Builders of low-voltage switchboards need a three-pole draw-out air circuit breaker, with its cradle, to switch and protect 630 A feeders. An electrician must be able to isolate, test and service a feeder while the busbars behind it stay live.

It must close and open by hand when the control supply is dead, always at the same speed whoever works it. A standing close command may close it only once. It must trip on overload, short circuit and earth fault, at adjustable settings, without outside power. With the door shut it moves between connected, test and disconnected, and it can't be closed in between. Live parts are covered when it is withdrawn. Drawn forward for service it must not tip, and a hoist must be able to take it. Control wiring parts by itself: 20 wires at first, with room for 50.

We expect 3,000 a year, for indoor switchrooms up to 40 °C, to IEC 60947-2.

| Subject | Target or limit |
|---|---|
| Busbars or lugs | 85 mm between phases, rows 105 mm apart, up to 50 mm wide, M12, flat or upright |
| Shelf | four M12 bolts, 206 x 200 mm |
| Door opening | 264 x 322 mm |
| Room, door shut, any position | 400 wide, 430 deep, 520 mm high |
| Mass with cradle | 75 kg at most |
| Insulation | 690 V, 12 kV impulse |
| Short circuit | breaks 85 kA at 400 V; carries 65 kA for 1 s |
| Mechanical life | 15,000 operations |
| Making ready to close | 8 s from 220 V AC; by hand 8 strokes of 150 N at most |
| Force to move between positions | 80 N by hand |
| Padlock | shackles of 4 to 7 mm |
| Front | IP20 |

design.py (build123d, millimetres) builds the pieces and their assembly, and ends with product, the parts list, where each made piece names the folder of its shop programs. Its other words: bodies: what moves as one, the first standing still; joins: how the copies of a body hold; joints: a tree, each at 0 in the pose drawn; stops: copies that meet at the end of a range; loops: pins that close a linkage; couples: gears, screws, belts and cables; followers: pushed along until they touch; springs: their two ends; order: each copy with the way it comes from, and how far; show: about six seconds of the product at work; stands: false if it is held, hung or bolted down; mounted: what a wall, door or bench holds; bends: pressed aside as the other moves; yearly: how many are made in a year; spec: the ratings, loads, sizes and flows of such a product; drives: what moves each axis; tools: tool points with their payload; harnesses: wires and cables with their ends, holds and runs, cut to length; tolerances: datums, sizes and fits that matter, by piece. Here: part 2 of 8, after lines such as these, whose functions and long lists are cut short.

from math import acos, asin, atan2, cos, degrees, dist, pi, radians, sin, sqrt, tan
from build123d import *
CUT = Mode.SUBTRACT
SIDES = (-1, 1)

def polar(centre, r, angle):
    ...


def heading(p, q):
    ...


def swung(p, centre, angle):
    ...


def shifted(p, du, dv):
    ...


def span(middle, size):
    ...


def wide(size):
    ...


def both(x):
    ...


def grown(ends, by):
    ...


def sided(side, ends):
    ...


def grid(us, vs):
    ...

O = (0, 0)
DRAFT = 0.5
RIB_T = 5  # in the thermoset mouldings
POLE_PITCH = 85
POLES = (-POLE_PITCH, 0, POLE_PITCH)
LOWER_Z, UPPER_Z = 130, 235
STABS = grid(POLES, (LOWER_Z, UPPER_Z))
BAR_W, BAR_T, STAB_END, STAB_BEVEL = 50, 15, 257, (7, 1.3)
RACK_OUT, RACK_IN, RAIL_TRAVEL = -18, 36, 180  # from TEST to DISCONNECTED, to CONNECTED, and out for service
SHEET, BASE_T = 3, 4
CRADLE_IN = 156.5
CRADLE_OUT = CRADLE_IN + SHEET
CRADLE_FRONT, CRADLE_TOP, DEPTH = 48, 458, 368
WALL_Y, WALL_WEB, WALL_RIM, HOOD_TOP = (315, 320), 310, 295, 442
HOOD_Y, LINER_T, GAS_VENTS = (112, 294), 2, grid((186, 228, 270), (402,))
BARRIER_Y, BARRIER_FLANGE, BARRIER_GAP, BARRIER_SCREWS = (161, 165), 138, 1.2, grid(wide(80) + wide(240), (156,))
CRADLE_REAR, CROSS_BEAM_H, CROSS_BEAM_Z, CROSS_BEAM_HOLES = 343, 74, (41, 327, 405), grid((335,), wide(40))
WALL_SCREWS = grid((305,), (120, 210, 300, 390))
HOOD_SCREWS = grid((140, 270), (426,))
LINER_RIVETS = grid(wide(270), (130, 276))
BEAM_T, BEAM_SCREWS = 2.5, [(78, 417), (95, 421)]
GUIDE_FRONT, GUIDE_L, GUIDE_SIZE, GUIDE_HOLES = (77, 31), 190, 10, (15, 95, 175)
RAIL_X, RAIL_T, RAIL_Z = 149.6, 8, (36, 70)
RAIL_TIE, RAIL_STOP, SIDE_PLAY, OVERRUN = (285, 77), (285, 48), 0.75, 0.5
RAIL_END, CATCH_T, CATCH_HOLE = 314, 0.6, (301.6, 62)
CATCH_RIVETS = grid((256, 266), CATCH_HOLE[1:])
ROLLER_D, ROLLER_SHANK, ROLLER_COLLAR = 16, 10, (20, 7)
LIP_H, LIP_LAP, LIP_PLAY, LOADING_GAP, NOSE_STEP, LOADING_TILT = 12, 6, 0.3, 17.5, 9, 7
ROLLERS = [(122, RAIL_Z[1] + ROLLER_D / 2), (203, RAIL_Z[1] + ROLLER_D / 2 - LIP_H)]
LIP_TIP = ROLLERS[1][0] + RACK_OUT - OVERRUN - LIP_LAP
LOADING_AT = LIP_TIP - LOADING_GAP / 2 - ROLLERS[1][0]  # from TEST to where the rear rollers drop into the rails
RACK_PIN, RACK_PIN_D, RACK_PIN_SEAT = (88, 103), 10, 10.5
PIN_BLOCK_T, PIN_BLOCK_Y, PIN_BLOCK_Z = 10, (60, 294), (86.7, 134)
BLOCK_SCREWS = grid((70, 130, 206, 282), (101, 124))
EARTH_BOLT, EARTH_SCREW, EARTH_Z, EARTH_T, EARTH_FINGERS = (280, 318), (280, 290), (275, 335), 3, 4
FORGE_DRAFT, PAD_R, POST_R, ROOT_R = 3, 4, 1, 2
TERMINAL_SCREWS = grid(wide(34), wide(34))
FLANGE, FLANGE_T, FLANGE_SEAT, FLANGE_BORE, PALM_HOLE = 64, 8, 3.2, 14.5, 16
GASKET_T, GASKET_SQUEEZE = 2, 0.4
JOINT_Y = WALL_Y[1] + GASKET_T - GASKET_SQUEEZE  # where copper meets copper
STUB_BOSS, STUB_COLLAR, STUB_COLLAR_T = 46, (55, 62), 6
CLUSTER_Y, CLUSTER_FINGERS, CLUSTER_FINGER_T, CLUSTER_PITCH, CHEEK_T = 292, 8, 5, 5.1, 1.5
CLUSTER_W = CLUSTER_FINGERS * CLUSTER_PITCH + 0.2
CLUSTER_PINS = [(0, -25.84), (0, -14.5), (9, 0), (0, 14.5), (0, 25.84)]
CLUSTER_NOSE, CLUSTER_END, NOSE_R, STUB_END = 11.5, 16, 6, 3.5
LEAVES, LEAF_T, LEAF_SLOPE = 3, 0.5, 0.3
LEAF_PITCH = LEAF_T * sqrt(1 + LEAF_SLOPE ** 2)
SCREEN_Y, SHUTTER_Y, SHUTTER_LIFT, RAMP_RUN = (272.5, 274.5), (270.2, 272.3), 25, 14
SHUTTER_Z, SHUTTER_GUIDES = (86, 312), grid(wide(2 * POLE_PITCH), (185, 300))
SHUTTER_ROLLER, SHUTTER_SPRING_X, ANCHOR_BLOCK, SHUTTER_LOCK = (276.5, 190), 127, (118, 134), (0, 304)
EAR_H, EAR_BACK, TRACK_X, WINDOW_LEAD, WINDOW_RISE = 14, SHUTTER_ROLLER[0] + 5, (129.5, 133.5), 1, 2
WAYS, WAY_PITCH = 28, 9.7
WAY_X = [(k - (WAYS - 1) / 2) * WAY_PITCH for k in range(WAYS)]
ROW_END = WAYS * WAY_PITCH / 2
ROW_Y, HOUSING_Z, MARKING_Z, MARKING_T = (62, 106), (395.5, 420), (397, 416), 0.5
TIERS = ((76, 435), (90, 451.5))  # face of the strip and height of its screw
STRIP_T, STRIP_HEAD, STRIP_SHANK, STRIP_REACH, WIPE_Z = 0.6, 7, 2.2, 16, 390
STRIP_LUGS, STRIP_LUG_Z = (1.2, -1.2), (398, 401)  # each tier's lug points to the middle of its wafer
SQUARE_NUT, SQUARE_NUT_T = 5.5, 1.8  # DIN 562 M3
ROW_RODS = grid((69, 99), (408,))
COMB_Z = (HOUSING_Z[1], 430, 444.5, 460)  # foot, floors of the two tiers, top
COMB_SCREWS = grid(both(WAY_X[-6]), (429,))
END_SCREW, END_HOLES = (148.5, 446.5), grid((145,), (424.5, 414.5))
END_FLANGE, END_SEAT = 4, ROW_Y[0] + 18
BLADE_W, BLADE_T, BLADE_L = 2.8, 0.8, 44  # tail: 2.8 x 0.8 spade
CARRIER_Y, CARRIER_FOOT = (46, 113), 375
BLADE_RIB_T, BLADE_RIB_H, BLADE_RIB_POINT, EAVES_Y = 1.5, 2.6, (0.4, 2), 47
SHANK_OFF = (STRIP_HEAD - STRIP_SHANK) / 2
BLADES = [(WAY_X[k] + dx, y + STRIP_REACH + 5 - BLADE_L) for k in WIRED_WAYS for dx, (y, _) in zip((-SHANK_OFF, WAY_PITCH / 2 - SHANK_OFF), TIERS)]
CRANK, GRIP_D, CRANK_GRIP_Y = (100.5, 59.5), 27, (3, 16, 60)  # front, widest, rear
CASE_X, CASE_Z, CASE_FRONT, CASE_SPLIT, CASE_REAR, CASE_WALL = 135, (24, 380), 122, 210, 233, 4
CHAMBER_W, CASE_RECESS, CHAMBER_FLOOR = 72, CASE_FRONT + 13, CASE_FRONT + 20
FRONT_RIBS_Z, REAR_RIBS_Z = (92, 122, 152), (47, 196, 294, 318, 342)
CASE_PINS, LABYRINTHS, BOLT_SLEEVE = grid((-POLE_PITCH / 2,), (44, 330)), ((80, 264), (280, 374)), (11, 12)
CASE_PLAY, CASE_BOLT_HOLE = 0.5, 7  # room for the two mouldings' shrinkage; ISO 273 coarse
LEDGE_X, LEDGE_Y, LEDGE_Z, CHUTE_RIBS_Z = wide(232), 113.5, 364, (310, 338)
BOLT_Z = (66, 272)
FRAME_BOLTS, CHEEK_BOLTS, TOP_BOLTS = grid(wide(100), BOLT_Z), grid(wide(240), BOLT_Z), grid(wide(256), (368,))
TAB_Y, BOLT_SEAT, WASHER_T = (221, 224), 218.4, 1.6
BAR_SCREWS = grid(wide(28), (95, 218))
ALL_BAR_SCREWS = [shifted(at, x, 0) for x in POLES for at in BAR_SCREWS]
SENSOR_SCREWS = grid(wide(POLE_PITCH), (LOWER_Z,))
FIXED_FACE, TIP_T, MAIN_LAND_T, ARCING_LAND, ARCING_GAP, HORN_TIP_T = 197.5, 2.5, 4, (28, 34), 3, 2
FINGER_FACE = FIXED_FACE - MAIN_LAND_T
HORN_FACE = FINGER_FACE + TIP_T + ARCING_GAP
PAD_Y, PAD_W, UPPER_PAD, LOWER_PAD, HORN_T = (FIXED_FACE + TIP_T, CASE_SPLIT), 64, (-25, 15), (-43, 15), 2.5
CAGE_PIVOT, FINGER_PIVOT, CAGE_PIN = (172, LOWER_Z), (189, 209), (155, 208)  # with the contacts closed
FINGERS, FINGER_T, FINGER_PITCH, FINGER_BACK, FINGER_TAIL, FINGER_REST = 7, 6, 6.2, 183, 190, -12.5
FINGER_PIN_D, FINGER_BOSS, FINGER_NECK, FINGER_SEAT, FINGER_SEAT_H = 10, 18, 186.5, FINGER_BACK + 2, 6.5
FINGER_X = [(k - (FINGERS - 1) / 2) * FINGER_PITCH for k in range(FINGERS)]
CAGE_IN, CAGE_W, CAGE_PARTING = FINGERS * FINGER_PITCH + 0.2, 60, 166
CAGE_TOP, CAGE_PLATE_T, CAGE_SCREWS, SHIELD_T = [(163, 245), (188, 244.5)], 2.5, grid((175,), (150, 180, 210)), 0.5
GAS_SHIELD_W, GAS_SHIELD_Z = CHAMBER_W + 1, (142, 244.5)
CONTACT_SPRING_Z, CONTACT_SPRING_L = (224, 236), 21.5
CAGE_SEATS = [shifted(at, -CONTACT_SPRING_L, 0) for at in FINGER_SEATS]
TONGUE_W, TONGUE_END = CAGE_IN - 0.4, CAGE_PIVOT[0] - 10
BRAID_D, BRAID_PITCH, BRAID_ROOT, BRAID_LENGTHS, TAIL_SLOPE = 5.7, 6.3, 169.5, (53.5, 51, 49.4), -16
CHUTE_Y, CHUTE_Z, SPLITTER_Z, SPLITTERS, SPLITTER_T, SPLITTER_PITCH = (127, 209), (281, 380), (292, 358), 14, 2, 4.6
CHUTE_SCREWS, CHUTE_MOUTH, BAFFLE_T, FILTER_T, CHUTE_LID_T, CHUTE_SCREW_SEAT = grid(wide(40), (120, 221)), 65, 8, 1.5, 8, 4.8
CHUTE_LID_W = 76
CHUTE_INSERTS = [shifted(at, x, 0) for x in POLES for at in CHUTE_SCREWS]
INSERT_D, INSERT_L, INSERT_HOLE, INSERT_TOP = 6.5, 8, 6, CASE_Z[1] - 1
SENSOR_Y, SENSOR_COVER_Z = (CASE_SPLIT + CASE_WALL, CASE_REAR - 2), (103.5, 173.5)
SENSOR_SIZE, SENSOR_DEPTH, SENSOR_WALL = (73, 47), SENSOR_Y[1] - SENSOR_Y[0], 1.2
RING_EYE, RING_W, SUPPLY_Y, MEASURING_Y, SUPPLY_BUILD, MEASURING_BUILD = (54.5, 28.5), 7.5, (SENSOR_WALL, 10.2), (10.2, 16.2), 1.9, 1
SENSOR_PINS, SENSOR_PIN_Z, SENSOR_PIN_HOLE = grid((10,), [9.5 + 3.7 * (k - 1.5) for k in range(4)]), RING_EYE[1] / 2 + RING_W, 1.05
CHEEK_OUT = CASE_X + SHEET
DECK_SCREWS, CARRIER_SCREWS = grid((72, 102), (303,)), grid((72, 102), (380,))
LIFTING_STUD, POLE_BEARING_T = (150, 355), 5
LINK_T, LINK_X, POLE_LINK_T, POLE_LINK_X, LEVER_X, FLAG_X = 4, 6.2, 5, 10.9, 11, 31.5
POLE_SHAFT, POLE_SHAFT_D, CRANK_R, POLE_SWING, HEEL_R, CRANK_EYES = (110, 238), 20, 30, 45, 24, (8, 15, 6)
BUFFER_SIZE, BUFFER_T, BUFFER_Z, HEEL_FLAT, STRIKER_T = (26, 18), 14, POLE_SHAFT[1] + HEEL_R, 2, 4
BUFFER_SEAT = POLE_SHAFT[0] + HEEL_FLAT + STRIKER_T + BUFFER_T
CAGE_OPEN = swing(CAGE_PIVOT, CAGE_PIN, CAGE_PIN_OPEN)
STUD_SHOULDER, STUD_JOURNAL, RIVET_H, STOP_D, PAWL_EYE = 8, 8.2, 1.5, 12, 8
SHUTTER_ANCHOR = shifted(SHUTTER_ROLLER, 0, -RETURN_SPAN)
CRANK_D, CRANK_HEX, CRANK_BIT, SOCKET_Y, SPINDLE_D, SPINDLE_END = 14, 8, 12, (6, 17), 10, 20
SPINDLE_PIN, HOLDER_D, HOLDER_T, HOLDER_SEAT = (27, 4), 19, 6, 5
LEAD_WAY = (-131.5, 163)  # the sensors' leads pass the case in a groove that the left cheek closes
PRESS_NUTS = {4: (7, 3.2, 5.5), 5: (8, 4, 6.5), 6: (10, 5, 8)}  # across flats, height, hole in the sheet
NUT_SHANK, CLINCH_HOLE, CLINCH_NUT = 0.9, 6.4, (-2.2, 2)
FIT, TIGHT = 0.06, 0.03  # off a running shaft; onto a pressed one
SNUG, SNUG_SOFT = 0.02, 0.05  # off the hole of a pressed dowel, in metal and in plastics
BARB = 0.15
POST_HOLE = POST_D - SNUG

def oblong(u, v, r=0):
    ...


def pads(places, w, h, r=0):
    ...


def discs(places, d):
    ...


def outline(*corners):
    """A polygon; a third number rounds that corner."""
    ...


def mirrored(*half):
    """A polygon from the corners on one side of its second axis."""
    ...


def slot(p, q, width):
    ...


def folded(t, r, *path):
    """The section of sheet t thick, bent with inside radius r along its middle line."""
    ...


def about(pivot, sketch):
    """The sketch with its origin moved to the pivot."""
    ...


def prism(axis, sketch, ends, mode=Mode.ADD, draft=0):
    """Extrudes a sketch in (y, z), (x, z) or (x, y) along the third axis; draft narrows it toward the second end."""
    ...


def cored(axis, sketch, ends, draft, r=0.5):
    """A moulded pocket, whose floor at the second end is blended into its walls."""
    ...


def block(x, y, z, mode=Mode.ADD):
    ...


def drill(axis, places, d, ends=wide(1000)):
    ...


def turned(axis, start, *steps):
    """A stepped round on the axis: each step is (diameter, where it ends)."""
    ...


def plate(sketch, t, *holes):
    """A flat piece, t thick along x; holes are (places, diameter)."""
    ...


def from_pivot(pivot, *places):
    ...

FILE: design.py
def make_cross_beam():
    """A pan that ties the sides together and backs the rear wall against the busbars' forces."""
    x, y, z = CRADLE_IN - BASE_T / 2, WALL_Y[1] + BASE_T / 2, (CROSS_BEAM_H - BASE_T) / 2
    with BuildPart() as p:
        prism("z", folded(BASE_T, 4, (-x, CRADLE_REAR), (-x, y), (x, y), (x, CRADLE_REAR)), wide(CROSS_BEAM_H - 20))
        prism("x", folded(BASE_T, 4, (CRADLE_REAR, -z), (y, -z), (y, z), (CRADLE_REAR, z)), both(CRADLE_IN - 10))
        drill("x", CROSS_BEAM_HOLES, 5)
    return p.part


def make_arc_hood():
    x, z = CRADLE_IN - SHEET / 2, HOOD_TOP - SHEET / 2
    with BuildPart() as p:
        prism("y", folded(SHEET, 3, (-x, 416), (-x, z), (x, z), (x, 416)), HOOD_Y)
        drill("x", HOOD_SCREWS, PRESS_NUTS[5][2])
        drill("z", LINER_RIVETS, 4.1)
        drill("z", BARRIER_SCREWS, 4.5)
    return p.part


def make_hood_liner():
    with BuildPart() as p:
        prism("z", oblong(wide(296), HOOD_Y, 4), (-LINER_T, 0))
        drill("z", LINER_RIVETS, 4.1)
        drill("z", BARRIER_SCREWS, 4.5)
    return p.part


def make_arc_barrier():
    """At CONNECTED it stands between the chutes' vents and the control contacts, and turns the gas to the side vents. Its foot follows the lids and cheeks that pass under it."""
    top, foot, x = HOOD_TOP - SHEET - LINER_T, CASE_Z[1] + BARRIER_GAP, both(CRADLE_IN - SHEET - 0.5)
    passing = [span(at, CHUTE_LID_W) for at in POLES] + [sided(side, (CASE_X, CHEEK_OUT)) for side in SIDES]
    with BuildPart() as p:
        prism("z", oblong(x, grown(BARRIER_Y, 0.5)), (top, foot), draft=DRAFT)
        prism("z", oblong(grown(x, -6), (BARRIER_FLANGE, sum(BARRIER_Y) / 2)), (top, top - CASE_WALL), draft=DRAFT)
        prism("z", discs(BARRIER_SCREWS, 12), (top, top - 16), draft=1)
        prism("z", Sketch() + [oblong(grown(ends, BARRIER_GAP + 0.3), grown(BARRIER_Y, 2)) for ends in passing], (foot, foot + CHUTE_LID_T), CUT, 1)
        prism("z", discs(BARRIER_SCREWS, 3.6), (top, top - 12.5), CUT, DRAFT)
    return p.part


def make_guide_bar():
    with BuildPart() as p:
        block(wide(GUIDE_SIZE), (0, GUIDE_L), wide(GUIDE_SIZE))
        drill("x", grid(GUIDE_HOLES, (0,)), 5)
    return p.part


def make_rail():
    """It stops the body's rollers just past DISCONNECTED and CONNECTED. All that way the rear roller runs under its lip, so the body can't tip forward.
    A hoist lifts the front roller onto the step; drawn forward there, the body comes off. Drawn out, the rail bears on the guide bar and its heel under the pin block."""
    (low, high), top = RAIL_Z, PIN_BLOCK_Z[0] - 0.4
    nose, heel = ROLLERS[0][0] + RACK_OUT - OVERRUN - ROLLER_D / 2, ROLLERS[1][0] + RACK_IN + OVERRUN + ROLLER_D / 2
    grip, step, gap, track = ROLLERS[0][0] + LOADING_AT - ROLLER_D / 2, high + NOSE_STEP, LIP_TIP - LOADING_GAP, high - LIP_H
    lip = track + ROLLER_D + LIP_PLAY
    shape = outline((50, 30, 4), (70, 30, 2), (76, low), (RAIL_END, low, 2), (RAIL_END, top, 2), (LIP_TIP, top, 4), (LIP_TIP, lip, 1), (heel, lip, 4), (heel, track, 4),
                    (gap, track, 4), (gap, high, 0.5), (nose, high, 1), (nose, step, 0.5), (grip, step, 2), (grip, 90, 3), (50, 90, 14))
    return plate(shape, RAIL_T, ([RAIL_TIE], 4.5), ([RAIL_STOP], 6), ([CATCH_HOLE], 10.8), ([(68, 68)], 20))


def make_rail_tie():
    half = RAIL_X - RAIL_T / 2
    with BuildPart() as p:
        turned("x", -half, (12, half))
        for side in SIDES:
            drill("x", [O], 4, sided(side, (half - 12, half)))
    return p.part


def make_rail_catch():
    """Its nose drops into a hole in the rail and keeps the rail in; a pull cams it out."""
    x, nose = -CATCH_T / 2, CATCH_HOLE[0] + 2
    with BuildPart() as p:
        prism("z", folded(CATCH_T, 3, (x, CATCH_RIVETS[0][0]), (x, CATCH_RIVETS[1][0] + 7), (-2, nose - 5), (-4, nose), (-1.6, nose + 4)), wide(8))
        prism("x", oblong(grown([y for y, _ in CATCH_RIVETS], 5), wide(10), 0.8), (-CATCH_T, 0))
        drill("x", [(y, 0) for y, _ in CATCH_RIVETS], 3.1)
    return p.part


def make_racking_pin():
    """The fork pulls on its inner end; a sling goes round the outer one."""
    with BuildPart() as p:
        turned("z", CHEEK_OUT + SIDE_PLAY + 0.25 - CRADLE_IN, (RACK_PIN_D, -PIN_BLOCK_T), (RACK_PIN_SEAT + TIGHT, SHEET), (9.2, 21))
        chamfer(p.edges().sort_by(Axis.Z)[-1], 0.8)
    return p.part


def make_pin_block():
    """It holds the racking pin close to the fork, and leads a short circuit's 11 kN and their moment back to the rear wall. Its lower edge holds rail and front roller down."""
    (front, rear), (low, high), chin = PIN_BLOCK_Y, PIN_BLOCK_Z, RACK_PIN[1] - 12
    shape = outline((front, chin, 3), (RACK_PIN[0] - 2, chin), (RACK_PIN[0] + 10, low), (rear, low, 3), (rear, high, 3), (front, high, 3))
    return plate(shape, PIN_BLOCK_T, ([RACK_PIN], RACK_PIN_SEAT), (BLOCK_SCREWS, 6))


def make_earth_spring():
    """180 mm2 of silvered chromium copper, bent to 230 MPa at most. Its four fingers are bent further than they sit, and bear on the cheek from before DISCONNECTED to CONNECTED."""
    (low, high), x, root, crown = EARTH_Z, CRADLE_IN - EARTH_T / 2, 262, (CHEEK_OUT + 1.28, 185)
    with BuildPart() as p:
        prism("z", folded(EARTH_T, EARTH_T, (x, 293), (x, root), crown, (146, 170)), EARTH_Z)
        for k in range(1, EARTH_FINGERS):
            z = low + k * (high - low) / EARTH_FINGERS
            prism("z", Pos(x, root) * Rot(0, 0, heading((x, root), crown)) * oblong((8, 110), wide(40)), span(z, 2), CUT)
        drill("x", [EARTH_BOLT], 8.5)
        drill("x", [EARTH_SCREW], 4.5)
    return p.part


def cells(ends, count):
    """Equal pockets with a rib between each two."""
    pitch = (ends[1] - ends[0] + RIB_T) / count
    return [(ends[0] + k * pitch, ends[0] + (k + 1) * pitch - RIB_T) for k in range(count)]


def make_rear_wall(drilled=True):
    front, rear = WALL_Y
    with BuildPart() as p:
        prism("y", oblong(both(CRADLE_IN), (4, HOOD_TOP)), (rear, WALL_RIM), draft=DRAFT)
        for side in SIDES:
            prism("y", oblong(sided(side, (143, CRADLE_OUT + 3)), (-3, 100), 3), (WALL_RIM, front), CUT, 1)  # room for the rails
        prism("y", oblong(wide(286), (106, 282), 3) + oblong(wide(274), (84, 120), 3), (WALL_RIM, WALL_WEB), CUT, 1)
        for z, rim in (((11, 78), 137), ((288, 358), 143), ((364, HOOD_TOP - 8), 143)):
            for x, half in grid(cells(both(rim), 6), cells(z, 2)):
                cored("y", oblong(x, half, 3), (WALL_RIM, WALL_WEB), 1, 2)
        prism("y", pads(grid(wide(POLE_PITCH), ((LOWER_Z + UPPER_Z) / 2,)), 7, 190, 3), (rear, CRADLE_REAR), draft=1)  # barriers between the terminals
        prism("y", pads(STABS, 71, 78, 6), (front, SCREEN_Y[1]), draft=1)
        prism("y", pads(STABS, STUB_COLLAR[0] + 3, STUB_COLLAR[1] + 3, 2), (SCREEN_Y[1], front), CUT, 1)
        prism("y", discs(SHUTTER_GUIDES, 13), (front, SCREEN_Y[1]), draft=1)
        for side in SIDES:
            prism("y", oblong(sided(side, ANCHOR_BLOCK), span(SHUTTER_ANCHOR[1], 10)), (SCREEN_Y[0] + 0.5, front), draft=-1)
            prism("y", pads([(side * SHUTTER_SPRING_X, SHUTTER_ANCHOR[1])], 6.4, 14), (SCREEN_Y[0] + 0.5, SHUTTER_ANCHOR[0] + 5), CUT, 1)
            track = oblong(sided(side, TRACK_X), span(SHUTTER_ROLLER[1] + SHUTTER_LIFT / 2, EAR_H + SHUTTER_LIFT + 2))
            prism("y", track, (EAR_BACK + 0.1, front), draft=-1)  # the shutter's ear slides on it, under the ramp's thrust
        prism("y", pads(STABS, STUB_BOSS + 0.4, STUB_BOSS + 0.4, PAD_R), WALL_Y, CUT, 1)
        prism("y", pads(STABS, STUB_BOSS + 2 * ROOT_R, STUB_BOSS + 2 * ROOT_R, PAD_R + ROOT_R), (front, front + ROOT_R), CUT, 45)
        drill("y", SHUTTER_GUIDES, 3.4, (SCREEN_Y[1], SCREEN_Y[1] + 11))
        if drilled:
            for side in SIDES:
                drill("x", WALL_SCREWS, 3.8, sided(side, (142, CRADLE_IN)))
                drill("x", [SHUTTER_ANCHOR], POST_HOLE, sided(side, grown(ANCHOR_BLOCK, 1)))
    return p.part


def post(sketch, ends, draft=0, r=ROOT_R):
    """A post along y that is blended into the pad under its first end."""
    prism("y", sketch, ends, draft=draft)
    seat = max((f for f in faces().filter_by(Axis.Y) if abs(f.center().Y - ends[0]) < 0.001), key=lambda f: f.area)
    fillet(seat.inner_wires()[0].edges(), r)


def bar_section(width):
    return pads([O], width, BAR_T, POST_R)


def make_rear_terminal():
    """The palm takes a 50 mm busbar with its hole 20 from the end, or a cable lug, on one M12 bolt (lug M12: hole 13). The square screw pattern lets it turn 90 degrees."""
    end = DEPTH - JOINT_Y
    with BuildPart() as p:
        prism("y", pads([O], FLANGE, FLANGE, PAD_R), (0, FLANGE_T), draft=FORGE_DRAFT)
        post(bar_section(BAR_W), (FLANGE_T, end))
        drill("z", [(0, end - PALM_HOLE)], 13)
        with Locations(*[Plane((x, FLANGE_T, z), z_dir=(0, 1, 0)) for x, z in TERMINAL_SCREWS]):
            CounterBoreHole(3.3, FLANGE_BORE / 2, FLANGE_T - FLANGE_SEAT, FLANGE_T)
    return p.part


def make_terminal_gasket():
    """Squeezed between flange and wall, it takes up the moulding's tolerance and creep."""
    with BuildPart() as p:
        prism("y", pads([O], 58, 58, PAD_R + 5) - pads([O], STUB_BOSS + 1, STUB_BOSS + 1, PAD_R), (0, GASKET_T))
    return p.part


STUB_ROOT = WALL_Y[0] - CLUSTER_Y - STUB_COLLAR_T


def stub_head(stock=0):
    """The collar bears on the rear wall; the boss passes through it and stands proud, so the terminal's screws clamp only copper."""
    front, rear = (y - CLUSTER_Y for y in (WALL_Y[0], JOINT_Y))
    prism("y", pads([O], *STUB_COLLAR, PAD_R), (front, STUB_ROOT), draft=FORGE_DRAFT)
    post(pads([O], STUB_BOSS, STUB_BOSS, PAD_R), (front, rear + stock), FORGE_DRAFT)


def make_cluster_stub():
    with BuildPart() as p:
        stub_head()
        post(bar_section(CLUSTER_W), (STUB_ROOT, STUB_END))
        drill("y", TERMINAL_SCREWS, 6)
        drill("x", [CLUSTER_PINS[2]], 4 - SNUG)
    return p.part


def make_cluster_finger():
    """It rocks on the stub. The slot lets its front nose follow a stab that stands 1.2 high or low, with its spring's force on it."""
    z = BAR_T / 2 - CLUSTER_PINS[3][1] + NOSE_R
    noses = discs(grid(both(CLUSTER_NOSE), (z,)), 2 * NOSE_R) & oblong(both(CLUSTER_END), (z - 2 * NOSE_R, z + 1))
    back = mirrored((CLUSTER_END, z), (CLUSTER_END, 6, 1))
    return plate(noses + back + oblong(both(CLUSTER_NOSE), (z - 4.5, 0)) - slot((0, -0.7), (0, 0.55), 4.2), CLUSTER_FINGER_T)


def make_cluster_spring():
    """A bow under its pin, slit into one tongue for each finger. A pack of three presses each nose with 35 N."""
    saddle = -(2 + LEAF_T / 2) * LEAF_PITCH / LEAF_T
    half = [(y, saddle + rise * LEAF_SLOPE) for y, rise in ((4, 4), (14, -6), (15.8, -4.2))]
    with BuildPart() as p:
        prism("x", folded(LEAF_T, 2, *[(-y, z) for y, z in half[::-1]], (0, saddle), *half), wide(CLUSTER_W - 0.4))
        slits = [(k - CLUSTER_FINGERS / 2) * CLUSTER_PITCH for k in range(1, CLUSTER_FINGERS)]
        prism("z", pads(grid(slits, both(11.5)), 0.8, 12), (-8, 0), CUT)
    return p.part


def make_cluster_cheek():
    """Its two heels stand on the stub's collar."""
    notch, heel = STUB_ROOT - ROOT_R - 0.5, BAR_T / 2 + ROOT_R + 0.5
    half = [(9.5, STUB_END, 1), (9.5, -6, 1), (31, -6, 3), (31, 6, 3), (heel + 5, STUB_ROOT, 1), (heel, STUB_ROOT, 0.8), (heel, notch, 0.8)]
    return plate(Rot(0, 0, -90) * mirrored(*half), CHEEK_T, (CLUSTER_PINS, 4 - SNUG))


def make_screen():
    with BuildPart() as p:
        prism("y", oblong(wide(234), (88, 314), 4) - pads(STABS, BAR_W + 4, BAR_T + 4, 1.5), SCREEN_Y)
        drill("y", SHUTTER_GUIDES, 4.5)
        drill("y", [SHUTTER_LOCK], 8)
    return p.part


def make_shutter(drilled=True):
    """Closed, it laps the screen's windows by 3.5, and a padlock goes through both. Only the left slots guide it; the right ones let it grow with heat.
    The upper edges of its windows are bevelled at the ramps' slope, clear of the oncoming stabs."""
    front, z = SHUTTER_Y[0], SHUTTER_ROLLER[1]
    with BuildPart() as p:
        prism("y", oblong(wide(244), SHUTTER_Z, 4) + oblong(wide(268), span(z, EAR_H)), SHUTTER_Y)
        prism("y", pads([shifted(s, 0, WINDOW_RISE / 2 - SHUTTER_LIFT) for s in STABS], BAR_W + 5, BAR_T + 5 + WINDOW_RISE, 1.5), SHUTTER_Y, CUT)
        for x, edge in (shifted(s, 0, (BAR_T + 5) / 2 + WINDOW_RISE - SHUTTER_LIFT) for s in STABS):
            prism("x", outline((front, edge), (front + WINDOW_LEAD, edge), (front, edge + WINDOW_LEAD * SHUTTER_LIFT / RAMP_RUN)), span(x, BAR_W + 2), CUT)
        for guide in SHUTTER_GUIDES:
            prism("y", slot(shifted(guide, 0, -0.1), shifted(guide, 0, -SHUTTER_LIFT), 8.4 if guide[0] < 0 else 10), SHUTTER_Y, CUT)
        drill("y", [SHUTTER_LOCK], 8)
        for x in span(SHUTTER_SPRING_X, 10.2):
            prism("y", pads(grid(both(x), (z,)), 3.8, EAR_H), (SHUTTER_Y[1], EAR_BACK), draft=DRAFT)
        if drilled:
            drill("x", [SHUTTER_ROLLER], POST_HOLE)
    return p.part


def make_shutter_guide():
    neck = SCREEN_Y[0] - SHUTTER_Y[0] + 0.2
    with BuildPart() as p:
        turned("z", 0, (8, neck), (15, neck + 1.5))
        drill("z", [O], 4.5)
    return p.part


# ---------------------------------------------------------------- Control terminals
def make_terminal_beam():
    t = BEAM_T
    x, y = CRADLE_IN - t / 2, ROW_Y[1] + t / 2
    with BuildPart() as p:
        prism("z", folded(t, t, (-x, 70), (-x, y), (x, y), (x, 70)), (411, 427))
        prism("y", oblong(both(CRADLE_IN - 2 * t), (400, 440)) + oblong(wide(312), (432, 456), 2), span(y, t))
        drill("x", BEAM_SCREWS, CLINCH_HOLE)
        drill("y", COMB_SCREWS, 3.4)
        drill("y", grid(both(END_SCREW[0]), END_SCREW[1:]), 4)
        drill("y", grid(both(END_HOLES[0][0]), END_HOLES[0][1:]), 3)
    return p.part


def make_terminal_housing():
    """One wafer of the row; a strip slides into the slit on each side. Its eaves cover the blades as long as they are live, and leave 7 to the cover at TEST."""
    half, (front, rear) = WAY_PITCH / 2, ROW_Y
    (low_y, _), (high_y, _) = TIERS
    rim = oblong(ROW_Y, HOUSING_Z) - oblong((front, front + MARKING_T), MARKING_Z)
    rim += oblong((EAVES_Y, front + 1), (HOUSING_Z[0], MARKING_Z[0]))
    ribs = discs(ROW_RODS, 7.4) + pads(ROW_RODS, 14, 2)
    with BuildPart() as p:
        for side in SIDES:
            prism("x", rim, (0, side * half), draft=DRAFT)
            for y in ((front + 2.3, low_y - 1.8), (low_y + 2.4, high_y - 1.8), (high_y + 2.4, rear - 1.8)):
                prism("x", oblong(y, grown(HOUSING_Z, -1.8), 0.8) - ribs, (side * half, side), CUT, DRAFT)
            prism("z", outline((side * half, front), (side * half, front + 0.45), (side * (half - 0.45), front)), (MARKING_Z[0] + 1, HOUSING_Z[1]), CUT)
        for (y, _), lug, (mouth, bottom) in zip(TIERS, STRIP_LUGS, ((-half, STRIP_SHANK / 2 - SHANK_OFF), (half, half - STRIP_HEAD / 2))):
            for z, end in ((grown(HOUSING_Z, 2), bottom), (grown(STRIP_LUG_Z, 0.3), bottom + lug)):
                prism("x", oblong(span(y + STRIP_T / 2, 1.2), z), (mouth, end), CUT, 3)
        drill("x", ROW_RODS, 4.1)
    return p.part


def make_marking_strip():
    with BuildPart() as p:
        prism("y", oblong(both(ROW_END - 0.5), grown(MARKING_Z, -0.2), 1), (ROW_Y[0], ROW_Y[0] + MARKING_T))
    return p.part


def screw_cell(tier):
    """The strip comes up from below; the square nut drops from above into a seat behind it."""
    foot, floor, top = COMB_Z[0], COMB_Z[tier + 1], COMB_Z[-1]
    (ledge, mouth), width = span(TIERS[tier][1], SQUARE_NUT), wide(SQUARE_NUT + 0.1)
    channel = oblong(width, (0.3, 5.3))
    with BuildPart() as p:
        prism("z", channel + oblong(wide(STRIP_HEAD + 0.2), (-0.55, 0.65)), (floor, foot), draft=-DRAFT)
        prism("z", oblong(grown(width, -0.2), (2.4, 5.1)), (floor, ledge - 1.6), draft=1)
        prism("z", oblong(width, (0.2, 2.6)) + oblong(wide(3.4), (0.3, 5.3)), (mouth, ledge), draft=DRAFT)
        prism("z", channel, (mouth, top), draft=-DRAFT)
    return p.part


def make_terminal_comb(drilled=True):
    """Two staggered tiers of screw cells, 28 below and 27 above."""
    (low_y, _), (high_y, _) = TIERS
    foot, floor, step, top = COMB_Z
    seams = [x + WAY_PITCH / 2 for x in WAY_X[:-1]]
    ends, back = both(ROW_END - 1.3), high_y + 7.5
    with BuildPart() as p:
        for y, z in ((63, floor), (low_y + STRIP_T, step), (high_y + STRIP_T, top - 2.5)):
            prism("z", oblong(both(ROW_END), (y, back)), (foot, z), draft=DRAFT)
        prism("z", pads(grid(seams, (low_y - 4,)), 1.7, 11) + pads(grid(ends, (low_y - 5.1,)), 1.7, 8.8), (floor, step), draft=DRAFT)
        prism("z", pads(grid([*WAY_X, *ends], (high_y - 1,)), 1.7, 16), (step, top), draft=DRAFT)
        prism("z", pads([(x, ROW_Y[1] - 5) for x, _ in COMB_SCREWS], 6.4, 10), (foot, floor + 3), draft=DRAFT)
        for tier, xs in enumerate((WAY_X, seams)):
            cell = screw_cell(tier)
            with Locations(*grid(xs, (TIERS[tier][0],))):
                add(cell, mode=CUT)
        for x, w, z in ((ROW_END - 3.5, 3.8, (foot, step - 2.5)), ((WAY_X[-1] + ends[1]) / 2, 1.7, (top, step))):
            prism("z", pads(grid(both(x), (high_y + 3.9,)), w, 3.8), z, CUT, DRAFT)
        for y, high in (((65.5, 73), floor), ((83.5, 87.5), step)):
            prism("z", oblong(both(ROW_END - 3), y), (foot, high - 2.5), CUT, DRAFT)
        if drilled:
            drill("y", COMB_SCREWS, 2.3, (back + 0.5, ROW_Y[1]))
    return p.part


def control_strip(tier):
    """A screw plate whose tail springs onto the body's blade. Its lug lies in a notch of the wafer and holds it down."""
    z, y = TIERS[tier][1], STRIP_T / 2
    with BuildPart() as p:
        prism("x", folded(STRIP_T, 1.2, (y, z), (y, HOUSING_Z[0] - 1.5), (STRIP_REACH, WIPE_Z + 0.2), (STRIP_REACH + 3, WIPE_Z + 1.7)), span(-SHANK_OFF, STRIP_SHANK))
        block(wide(STRIP_HEAD), (0, STRIP_T), (HOUSING_Z[1], z + 4.5))
        block(span(STRIP_LUGS[tier] - SHANK_OFF, STRIP_SHANK), (0, STRIP_T), STRIP_LUG_Z)
        drill("y", [(0, z)], 3.2)
    return p.part


def make_lower_strip():
    return control_strip(0)


def make_upper_strip():
    return control_strip(1)


def make_terminal_rod():
    with BuildPart() as p:
        turned("x", -ROW_END - 2.7, (4, ROW_END + 2.7))
    return p.part


def make_right_terminal_end():
    front, rear = ROW_Y
    low = HOUSING_Z[0]
    with BuildPart() as p:
        prism("y", outline((ROW_END, low), (151.5, low, 3), (151.5, 431, 3), (ROW_END, 431)), (rear, front), draft=DRAFT)
        prism("y", outline((ROW_END, 427), (151.5, 427), (156, 436), (156, 458.5, 4), (ROW_END, 458.5)), (rear, rear - END_FLANGE), draft=DRAFT)
        cored("y", discs(END_HOLES[:1], 8.5), (front, END_SEAT), DRAFT)
        cored("y", discs(END_HOLES[:1], 8.5), (rear, END_SEAT + 3), DRAFT)
        cored("y", discs(END_HOLES[1:], 8.5) + oblong((140, 149.7), (399, 408.8), 1), (front, rear - END_FLANGE), DRAFT)
        drill("y", END_HOLES, 3.4)
        drill("y", [END_SCREW], 4.5)
        for z, depth in (((411.5, 429), 3), ((low + 2.2, 404.5), 2.2)):
            cored("x", oblong(grown(ROW_Y, -2), z, 1), (ROW_END, ROW_END + depth), 1)
        drill("x", ROW_RODS, 4.1, (ROW_END, ROW_END + 3))
    return p.part


def make_left_terminal_end():
    with BuildPart() as p:
        mirror(make_right_terminal_end(), Plane.YZ)
    return p.part


def make_blade_carrier():
    """Each blade lies between two ribs, out of a finger's reach. Their points steer in a strip that stands up to 1.1 aside."""
    top, (front, rear), (point, run) = WIPE_Z - BLADE_T, grown(CARRIER_Y, -0.5), BLADE_RIB_POINT
    rib = mirrored((BLADE_RIB_T / 2, front), (BLADE_RIB_T / 2, rear - run), (point / 2, rear))
    with BuildPart() as p:
        prism("z", oblong(both(CASE_X), CARRIER_Y), (CARRIER_FOOT, top), draft=DRAFT)
        for x in sorted({round(x + dx, 3) for x, _ in BLADES for dx in wide(WAY_PITCH / 2)}):
            prism("z", Pos(x, 0) * rib, (top, WIPE_Z + BLADE_RIB_H), draft=DRAFT)
        cored("z", oblong(both(CASE_X - 3), grown(CARRIER_Y, -2.5), 1.5), (CARRIER_FOOT, top - 3), 1, 1)
        for side in SIDES:
            prism("z", pads([(side * (CASE_X - 7), y) for y, _ in CARRIER_SCREWS], 12, 7), (top, CARRIER_FOOT), draft=DRAFT)
            prism("z", pads([(side * (CASE_X - 5), y) for y, _ in CARRIER_SCREWS], 5, 3.4), (top, top - 5.5), CUT, 1)
            prism("x", discs(CARRIER_SCREWS, 2.9), (side * CASE_X, side * (CASE_X - 12)), CUT, DRAFT)
        prism("z", pads([shifted(b, 0, BLADE_T / 2) for b in BLADES], BLADE_W - SNUG_SOFT, BLADE_T - SNUG_SOFT), (CARRIER_FOOT, top), CUT)
        prism("z", pads([shifted(b, 0, 1) for b in BLADES], BLADE_W, 2), (top - 1, top), CUT)
    return p.part


def barb(width, start):
    """The corners of a barb on a tab's edge, which bites into the plastic."""
    return [(width / 2, start), (width / 2 + BARB, start + 0.9), (width / 2, start + 1)]


def make_control_blade():
    t = BLADE_T
    with BuildPart() as p:
        prism("x", folded(t, t, (t / 2, -13), (t / 2, -t / 2), (BLADE_L, -t / 2)), wide(STRIP_SHANK))
        prism("y", mirrored((BLADE_W / 2, -13), *barb(BLADE_W, -3.7), (BLADE_W / 2, -2.4)), (0, t))
    return p.part


# ---------------------------------------------------------------- Case, poles and arc chutes
def lead_way(end):
    prism("y", pads([shifted(LEAD_WAY, -3, 0)], 14, 9, 2), (CASE_SPLIT, end), CUT, -DRAFT)


def lattice(x, z, upright, level, ends):
    """Ribs across a pocket that spans x and z, from its floor at the first end."""
    for rib in [oblong(span(at, RIB_T), grown(z, 2)) for at in upright] + [oblong(grown(x, 2), span(at, RIB_T)) for at in level if z[0] < at < z[1]]:
        prism("y", rib, ends, draft=1)


def case_top(y):
    """The height of the front case's drafted top."""
    return CASE_Z[1] - (CASE_SPLIT - y) * tan(radians(DRAFT))


def labyrinths(play):
    """Tongues between the phases."""
    return Sketch() + [oblong(span(x, 4 + 2 * play), grown(z, play), 1) for x, z in grid(wide(POLE_PITCH), LABYRINTHS)]

def make_front_case(drilled=True):
    low, top = CASE_Z
    inner, floor = CASE_FRONT + CASE_WALL, CHAMBER_FLOOR
    bolts = FRAME_BOLTS + CHEEK_BOLTS
    with BuildPart() as p:
        prism("y", oblong(both(CASE_X), CASE_Z, 3), (CASE_SPLIT, CASE_FRONT), draft=DRAFT)
        for x in POLES:
            chamber = span(x, CHAMBER_W)
            prism("y", oblong(grown(chamber, 0.3), (CHUTE_Z[0] - 0.75, top + 9), 1), (CASE_SPLIT, inner), CUT, DRAFT)
            prism("y", oblong(grown(chamber, -2.5), (188, CHUTE_Z[0] + 5), 3), (CASE_SPLIT, inner), CUT, DRAFT)
            prism("y", oblong(grown(chamber, 2), (186, 258), 3), (CASE_SPLIT, inner), CUT, DRAFT)
            for z in ((84, 200), (low + 10, 74)):
                prism("y", oblong(grown(chamber, 2), z, 3), (CASE_SPLIT, floor), CUT, DRAFT)
            # The cage's back swings between this roof and this sill
            prism("x", outline((inner, 241.7), (151, 245), (150, 250), (inner, 253)) + outline((floor, 133.5), (159, 134), (159, 139), (floor, 139.5)), span(x, CHAMBER_W + 5))
            prism("y", oblong(chamber, (low + 8, 182), 3), (CASE_FRONT, CASE_RECESS), CUT, 1)
            lattice(chamber, (low + 10, 74), [x], (), (floor, CASE_SPLIT))
            if x:
                lattice(chamber, (low + 8, 182), [x], FRONT_RIBS_Z, (CASE_RECESS, CASE_FRONT + 2))
            prism("y", oblong(span(x, 34 if x else 68), (190, 230), 3) + oblong(span(x, 20), (220, 248.5), 2), (inner, CASE_FRONT), CUT, -1)  # for links and cranks
            # A beam on the roof backs the buffer, whose pocket leaves it room to bulge
            prism("y", oblong(span(x, CHAMBER_W + 7), (247, CHUTE_Z[0] - 2)), (inner, BUFFER_SEAT + 8), draft=1)
            prism("y", pads([(x, BUFFER_Z)], BUFFER_SIZE[0] + 4, BUFFER_SIZE[1] + 3, 2), (CASE_FRONT, BUFFER_SEAT), CUT, 1)
        prism("y", oblong(LEDGE_X, (LEDGE_Z, case_top(CASE_FRONT))), (CASE_FRONT, LEDGE_Y), draft=DRAFT)  # for the chute lids' front screws
        for z in CHUTE_RIBS_Z:
            prism("y", oblong(LEDGE_X, span(z, RIB_T)), (CASE_FRONT, LEDGE_Y), draft=1)
        prism("y", discs(bolts[1::2], 17), (inner, CASE_SPLIT), draft=DRAFT)
        for end in (CASE_FRONT, CASE_SPLIT):
            prism("y", Sketch() + [slot(at, shifted(at, 0, 9), 15) for at in bolts[::2]], (CASE_RECESS, end), draft=DRAFT)
            prism("y", discs(bolts + TOP_BOLTS, CASE_BOLT_HOLE) + discs([CRANK], CRANK_D + 0.4), (CASE_RECESS, end), CUT, -DRAFT)
        prism("y", discs([CRANK], HOLDER_D + 6), (floor, floor + HOLDER_SEAT + HOLDER_T + 1), draft=1)
        prism("y", discs([CRANK], CRANK_D + 1), (floor, floor + HOLDER_SEAT), CUT, -1)
        prism("y", discs([CRANK], HOLDER_D), (floor + HOLDER_SEAT, CASE_SPLIT), CUT, -DRAFT)
        lead_way(CASE_FRONT)
        prism("y", pads(grid(both(CASE_X), [z for _, z in (*ROLLERS, LIFTING_STUD)]), 2 * RIVET_H + 1, 1.45 * ROLLER_SHANK), (CASE_SPLIT, CASE_FRONT), CUT, -DRAFT)  # room for the studs' heads
        prism("y", pads(grid(wide(POLE_PITCH), POLE_SHAFT[1:]), 14, 14), (CASE_FRONT - 1.9, CASE_FRONT))  # backs the pole shaft
        prism("y", labyrinths(CASE_PLAY), (CASE_SPLIT, CASE_SPLIT - 3.2), CUT, 1)
        prism("y", discs(bolts[1::2], BOLT_SLEEVE[0] + 2 * CASE_PLAY), (CASE_SPLIT, CASE_SPLIT - BOLT_SLEEVE[1] - 0.3), CUT, 1)
        # The upper pin locates the halves; the lower one, in a slot, only squares them
        prism("y", discs(CASE_PINS[1:], 5.2) + slot(*[shifted(CASE_PINS[0], 0, dz) for dz in both(2 * CASE_PLAY)], 5.2), (CASE_SPLIT, CASE_SPLIT - 6), CUT, 1)
        if drilled:
            drill("z", CHUTE_INSERTS[::2], INSERT_HOLE, (INSERT_TOP - INSERT_L - 2.5, top))
    return p.part


def make_rear_case(drilled=True):
    low, top = CASE_Z
    floor, sleeved = CASE_SPLIT + CASE_WALL, (FRAME_BOLTS + CHEEK_BOLTS)[1::2]
    with BuildPart() as p:
        prism("y", oblong(both(CASE_X), CASE_Z, 3), (CASE_SPLIT, CASE_REAR), draft=DRAFT)
        block(both(CASE_X - 10), (CASE_SPLIT, CASE_REAR), (top - 5, top))  # seat of the chute lids
        for x in POLES:
            for z, y in (((low + 10, 102), TAB_Y[0]), (span(LOWER_Z, 48), floor), ((176.5, 252), TAB_Y[0]), ((260, top - 14), TAB_Y[0])):
                prism("y", oblong(span(x, 74), z, 3), (CASE_REAR, y), CUT, 1)
            for z in ((low + 10, 101), (176.5, REAR_RIBS_Z[1] + 0.1), (260, top - 14)):
                lattice(span(x, 74), z, [x], REAR_RIBS_Z, (TAB_Y[0], CASE_REAR - 2))
        prism("y", discs(SHUTTER_GUIDES, 16), (CASE_REAR, CASE_REAR - 6), CUT, 3)  # room for the shutter's screws
        prism("y", oblong((-CASE_X - 5, 122.5), (149, SENSOR_COVER_Z[1] - 2.5), 3), (CASE_REAR, floor), CUT, 1)  # channel of the sensors' leads
        prism("y", oblong((-CASE_X - 5, 127), SENSOR_COVER_Z, 2), (SENSOR_Y[1], CASE_REAR), CUT)
        lead_way(floor)
        prism("y", discs(ALL_BAR_SCREWS, 13), (TAB_Y[0], BOLT_SEAT), CUT, 1)
        prism("y", discs(FRAME_BOLTS, 14), (CASE_REAR, BOLT_SEAT), CUT, 1)
        prism("y", pads(TOP_BOLTS, 16, 14.5) + pads(CHEEK_BOLTS, 32, 25.5), (CASE_REAR, TAB_Y[0]), CUT, 1)
        prism("y", pads(grid(both(CASE_X), BOLT_Z), 7.5, 25.5), (CASE_REAR, TAB_Y[0] - 3.5), CUT, 1)  # room for the tabs' bends
        prism("y", labyrinths(0), (CASE_SPLIT, CASE_SPLIT - 3), draft=1)
        # Sleeves carry the bolts beside the arcs across the split: 16 of creepage to the earthed steel
        prism("y", discs(sleeved, BOLT_SLEEVE[0]), (CASE_SPLIT, CASE_SPLIT - BOLT_SLEEVE[1]), draft=1)
        prism("y", discs(sleeved, CASE_BOLT_HOLE), (CASE_SPLIT, CASE_SPLIT - BOLT_SLEEVE[1]), CUT, -DRAFT)
        prism("y", discs(CASE_PINS, 5), (CASE_SPLIT, CASE_SPLIT - 5), draft=1)  # they locate the front case
        prism("y", pads(STABS, BAR_W + 0.4, BAR_T + 0.4, POST_R), (CASE_SPLIT + ROOT_R, TAB_Y[0]), CUT, -1)
        prism("y", pads(STABS, BAR_W + 0.4 + 2 * ROOT_R, BAR_T + 0.4 + 2 * ROOT_R, POST_R + ROOT_R), (CASE_SPLIT, CASE_SPLIT + ROOT_R), CUT, 45)
        prism("y", discs(FRAME_BOLTS + CHEEK_BOLTS + TOP_BOLTS, CASE_BOLT_HOLE) + discs(ALL_BAR_SCREWS, 6.5), (CASE_SPLIT, TAB_Y[0]), CUT, -1)
        drill("y", SENSOR_SCREWS, 7.5, (CASE_REAR - 5, CASE_REAR))
        if drilled:
            drill("y", SENSOR_SCREWS, 2.3, (floor + 2, CASE_REAR))
            drill("z", CHUTE_INSERTS[1::2], INSERT_HOLE, (INSERT_TOP - INSERT_L - 2.5, top))
    return p.part


def lead_in():
    """Bevels the end of a bar that enters the cluster. The 96 fingers climb its 10.5 degrees with 1 to 1.3 kN. At CONNECTED they stand 12.5 from its end, 5.5 onto the full thickness."""
    run, fall = STAB_BEVEL
    for side in SIDES:
        edge, over = side * (BAR_T / 2 - 2 * fall), side * (BAR_T / 2 + 2 * fall)
        prism("x", outline((STAB_END + run, edge), (STAB_END + run, over), (STAB_END - 3 * run, over)), wide(2 * BAR_W), CUT)


def bar_pad(z):
    prism("y", oblong(wide(PAD_W), z, PAD_R), PAD_Y[::-1], draft=FORGE_DRAFT)


def stab():
    post(bar_section(BAR_W), (CASE_SPLIT, STAB_END))
    lead_in()


def make_upper_bar():
    with BuildPart() as p:
        bar_pad(UPPER_PAD)
        stab()
        drill("y", [(x, z - UPPER_Z) for x, z in BAR_SCREWS[1::2]], 6)
    return p.part


def make_lower_bar():
    with BuildPart() as p:
        bar_pad(LOWER_PAD)
        stab()
        post(bar_section(TONGUE_W), (PAD_Y[0], TONGUE_END))
        drill("y", [(x, z - LOWER_Z) for x, z in BAR_SCREWS[::2]], 6)
        drill("x", [(CAGE_PIVOT[0], 0)], 8 - SNUG)
    return p.part


def make_fixed_tip():
    return plate(oblong((0, TIP_T), wide(14)), 44)


def make_moving_tip():
    """Two lands on one pressing. The arcing land meets the horn's tip with the finger pin 5.6 short of home and the main land still 1.2 open.
    The main land takes over 3.1 short of home, and this overtravel rocks the arcing land 3 clear. Play and flex of the linkage use 0.7 of it; the rest allows 1.2 of wear on the main tips."""
    (low, high), back = ARCING_LAND, -MAIN_LAND_T
    web, arcing = back + 1.5, back + TIP_T
    return plate(outline((back, -5), (0, -5, 1.5), (0, 4.5, 1.5), (web, 7.5, 1), (web, low - 1.5, 1), (arcing, low, 1.5), (arcing, high, 1.5), (back, high)), FINGER_T)


def make_horn_tip():
    return plate(oblong((0, HORN_TIP_T), (ARCING_LAND[0] - 0.5, ARCING_LAND[1] + 5.5)), 44)


def make_arc_horn():
    """It carries the fixed arcing tip, and runs on up the chute as its rear runner."""
    y, z = HORN_FACE + HORN_TIP_T + HORN_T / 2, UPPER_Z + UPPER_PAD[1] + HORN_T / 2
    foot = [(at, z - (CASE_SPLIT - at) * tan(radians(FORGE_DRAFT))) for at in (CASE_SPLIT - 0.3, y)]
    with BuildPart() as p:
        prism("x", folded(HORN_T, 2, *foot, (y, SPLITTER_Z[1] - 2)), wide(44))
    return p.part


def make_contact_finger():
    """Its springs rock on ridged seats, and press the tip with 100 N; with 70 N after the linkage's play and the tips' whole wear.
    Its tail widens to a foot for the braids; their loop pushes it forward in a short circuit, and so presses the tip harder."""
    face, heel, shoulder = FINGER_FACE, (FINGER_BACK, FINGER_TAIL), UPPER_Z + ARCING_LAND[1] + 1
    toe = polar(heel, len(BRAID_LENGTHS) * BRAID_PITCH, TAIL_SLOPE)
    shape = outline(heel, toe, (*polar(toe, 5, TAIL_SLOPE + 90), 2), (face, FINGER_TAIL + 5, 3), (face, shoulder, 3), (FINGER_NECK + 4, 276, 1.5), (FINGER_NECK, 276, 1.5),
                    (FINGER_NECK, 244, 2), (FINGER_BACK, 241, 1))
    top, foot = (0, FINGER_SEAT_H / 2), polar(O, FINGER_SEAT_H / 2, -90 - FINGER_REST)
    seat = outline(O, top, shifted(top, -3, 0), polar(foot, -3, -FINGER_REST), foot)
    seats = [Pos(FINGER_SEAT, z) * seat for z in CONTACT_SPRING_Z]
    return plate(about(FINGER_PIVOT, shape + discs([FINGER_PIVOT], FINGER_BOSS) - seats), FINGER_T, ([O], FINGER_PIN_D + 0.1))


def at_rest(point):
    """Where a point of the finger lies in the cage while the contacts are apart."""
    return swung(point, FINGER_PIVOT, FINGER_REST)


def opened(point):
    """Where that point lies in the open breaker."""
    return swung(at_rest(point), CAGE_PIVOT, CAGE_OPEN)


CAGE_HOLES = [(CAGE_PIVOT, 8.1), (CAGE_PIN, 8), (FINGER_PIVOT, FINGER_PIN_D)]


def make_contact_cage(drilled=True):
    """Its back is as wide as the chamber and swings under the case's roof, so it shuts the links' window against the arc's gas."""
    (lower, upper), wall = CAGE_SEATS, CAGE_PARTING + 3
    seats = [(upper[0], 250), shifted(upper, 0, -5), shifted(lower, 0, 4), shifted(lower, 0, -4), (wall, lower[1] - 6)]
    stop = [at_rest((FINGER_BACK, FINGER_TAIL + up)) for up in (5.5, 0.5)]
    rib = [(wall, stop[0][1] + 1), *stop, (wall, stop[1][1] - 1)]
    back, lug = CAGE_TOP[0][0], POLE_LINK_X - POLE_LINK_T / 2 - 0.1
    cheek = outline((back, 119, 3), (183, 119.5, 10), (183, 160, 20), (198, 195, 10), (198, 217, 6), (*CAGE_TOP[1], 4), (*CAGE_TOP[0], 3))
    room = outline((150, 110), (205, 110), (205, 250), *seats, *rib, (wall, 171), (CAGE_PARTING, 166), (150, 167))
    eye = discs([CAGE_PIN], 16) + outline(polar(CAGE_PIN, 8, 110), polar(CAGE_PIN, 8, -110), shifted(CAGE_PIN, 9, -12), shifted(CAGE_PIN, 9, 12))

    def across_draft(shape, half, slope):
        """The shape, as wide as that at the parting, its flanks drafted to the front and to the rear."""
        y, lean = CAGE_PARTING - CAGE_PIVOT[0], half - 60 * tan(radians(slope))
        with BuildPart() as q:
            prism("x", about(CAGE_PIVOT, shape), both(half + 2))
            prism("z", outline((-half, y), (-lean, y - 60), (lean, y - 60), (half, y), (lean, y + 60), (-lean, y + 60)), wide(300), Mode.INTERSECT)
        return q.part

    with BuildPart() as p:
        add(across_draft(cheek, CAGE_W / 2, DRAFT))
        add(across_draft(room, CAGE_IN / 2, -DRAFT), mode=CUT)
        add(across_draft(eye, lug, DRAFT))
        prism("y", oblong(wide(GAS_SHIELD_W), [z - CAGE_PIVOT[1] for z in GAS_SHIELD_Z]), [y - CAGE_PIVOT[0] for y in (CAGE_PARTING, back)], draft=1)
        prism("x", about(CAGE_PIVOT, outline(*[shifted(CAGE_TOP[0], *by) for by in ((-0.6, -7), (1.8, 1), (-0.6, 1))])), wide(GAS_SHIELD_W + 2), CUT)  # clears the front wall
        with Locations(*[Pos(x, *at) * Rot(-90, 0, 0) for x, at in grid(FINGER_X, from_pivot(CAGE_PIVOT, *CAGE_SEATS))]):
            Cone(1.9, 1.3, 5)
        if drilled:
            for at, d in CAGE_HOLES:
                drill("x", from_pivot(CAGE_PIVOT, at), d)
            drill("x", from_pivot(CAGE_PIVOT, *CAGE_SCREWS), 2.8)
    return p.part


def make_cage_plate():
    """It backs the cheek where a short circuit loads the finger pin. It is not magnetic, and ends above the pivot, so it takes no current."""
    shape = outline((168, 142, 3), (182, 142, 3), (182, 162, 15), (198, 196, 8), (198, 219, 6), (168, 219, 3))
    return plate(about(FINGER_PIVOT, shape), CAGE_PLATE_T, ([O], FINGER_PIN_D - SNUG), (from_pivot(FINGER_PIVOT, *CAGE_SCREWS), 3.8))


def make_spring_shield():
    """It keeps the arc's spatter off the contact springs."""
    with BuildPart() as p:
        prism("z", oblong(wide(CAGE_W - 3), (2, FINGER_NECK - CAGE_TOP[0][0] - 1.5), 2), (0, SHIELD_T))
    return p.part


def sensor_hollow(top):
    (w, h), wall = SENSOR_SIZE, 2 * SENSOR_WALL
    with BuildPart() as p:
        prism("y", pads([O], w - wall, h - wall, 3), (SENSOR_WALL, top), draft=-DRAFT)
        prism("y", pads([O], BAR_W + 1 + wall, BAR_T + 1 + wall, 1.5), (SENSOR_WALL, top), CUT, DRAFT)
        fillet(p.edges().group_by(Axis.Y)[0], 0.4)
    return p.part


def make_sensor_case(drilled=True):
    with BuildPart() as p:
        prism("y", pads([O], *SENSOR_SIZE, 4), (0, SENSOR_DEPTH), draft=-DRAFT)
        prism("y", pads([(SENSOR_PINS[0][0], SENSOR_PIN_Z + 1.5)], 4, 4, 1), (0, SENSOR_DEPTH), draft=-DRAFT)
        add(sensor_hollow(SENSOR_DEPTH), mode=CUT)
        prism("y", pads([O], BAR_W + 1, BAR_T + 1, 0.5), (0, SENSOR_DEPTH), CUT, DRAFT)
        if drilled:
            drill("z", SENSOR_PINS, SENSOR_PIN_HOLE, (SENSOR_PIN_Z, SENSOR_SIZE[1]))
    return p.part


def sensor_ring(ends, inset=0, mode=Mode.ADD):
    outer, inner = (pads([O], *(size + 2 * out for size in RING_EYE), 6 + out) for out in (RING_W - inset, inset))
    prism("y", outer - inner, grown(ends, -inset), mode)


def toroid(ends, build):
    """The core shows between its start and its finish."""
    with BuildPart() as p:
        sensor_ring(ends)
        sensor_ring(ends, build, CUT)
        block(span(SENSOR_PINS[0][0] + 3, 2), (ends[1] - build - 0.5, ends[1]), (0, SENSOR_PIN_Z), CUT)
    return p.part


def make_sensor_core():
    with BuildPart() as p:
        sensor_ring(SUPPLY_Y, SUPPLY_BUILD)
    return p.part


def make_sensor_former():
    with BuildPart() as p:
        sensor_ring(MEASURING_Y, MEASURING_BUILD)
    return p.part


def make_supply_winding():
    """3150 turns: 0.2 A for the relay at 630 A."""
    return toroid(SUPPLY_Y, SUPPLY_BUILD)


def make_measuring_winding():
    """A Rogowski coil of 2000 turns, which no fault current saturates: 0.15 mV for each ampere."""
    return toroid(MEASURING_Y, MEASURING_BUILD)


def make_sensor_potting():
    with BuildPart() as p:
        add(sensor_hollow(SENSOR_DEPTH - 0.1))
        sensor_ring((SUPPLY_Y[0], MEASURING_Y[1]), mode=CUT)
        drill("z", SENSOR_PINS, 1, (SENSOR_PIN_Z, SENSOR_SIZE[1]))
    return p.part


def make_sensor_cover():
    screws = [(x, 0) for x, _ in SENSOR_SCREWS]
    with BuildPart() as p:
        prism("y", oblong((0.5 - CASE_X, 126.7), [z - LOWER_Z for z in grown(SENSOR_COVER_Z, -0.3)], 2) - pads(grid(POLES, (0,)), BAR_W + 1, BAR_T + 1), (-2, 0))
        prism("y", discs(screws, 7.3), (-5, -2))
        drill("y", screws, 5.8, (-2.6, 0))
        drill("y", screws, 3.2)
    return p.part
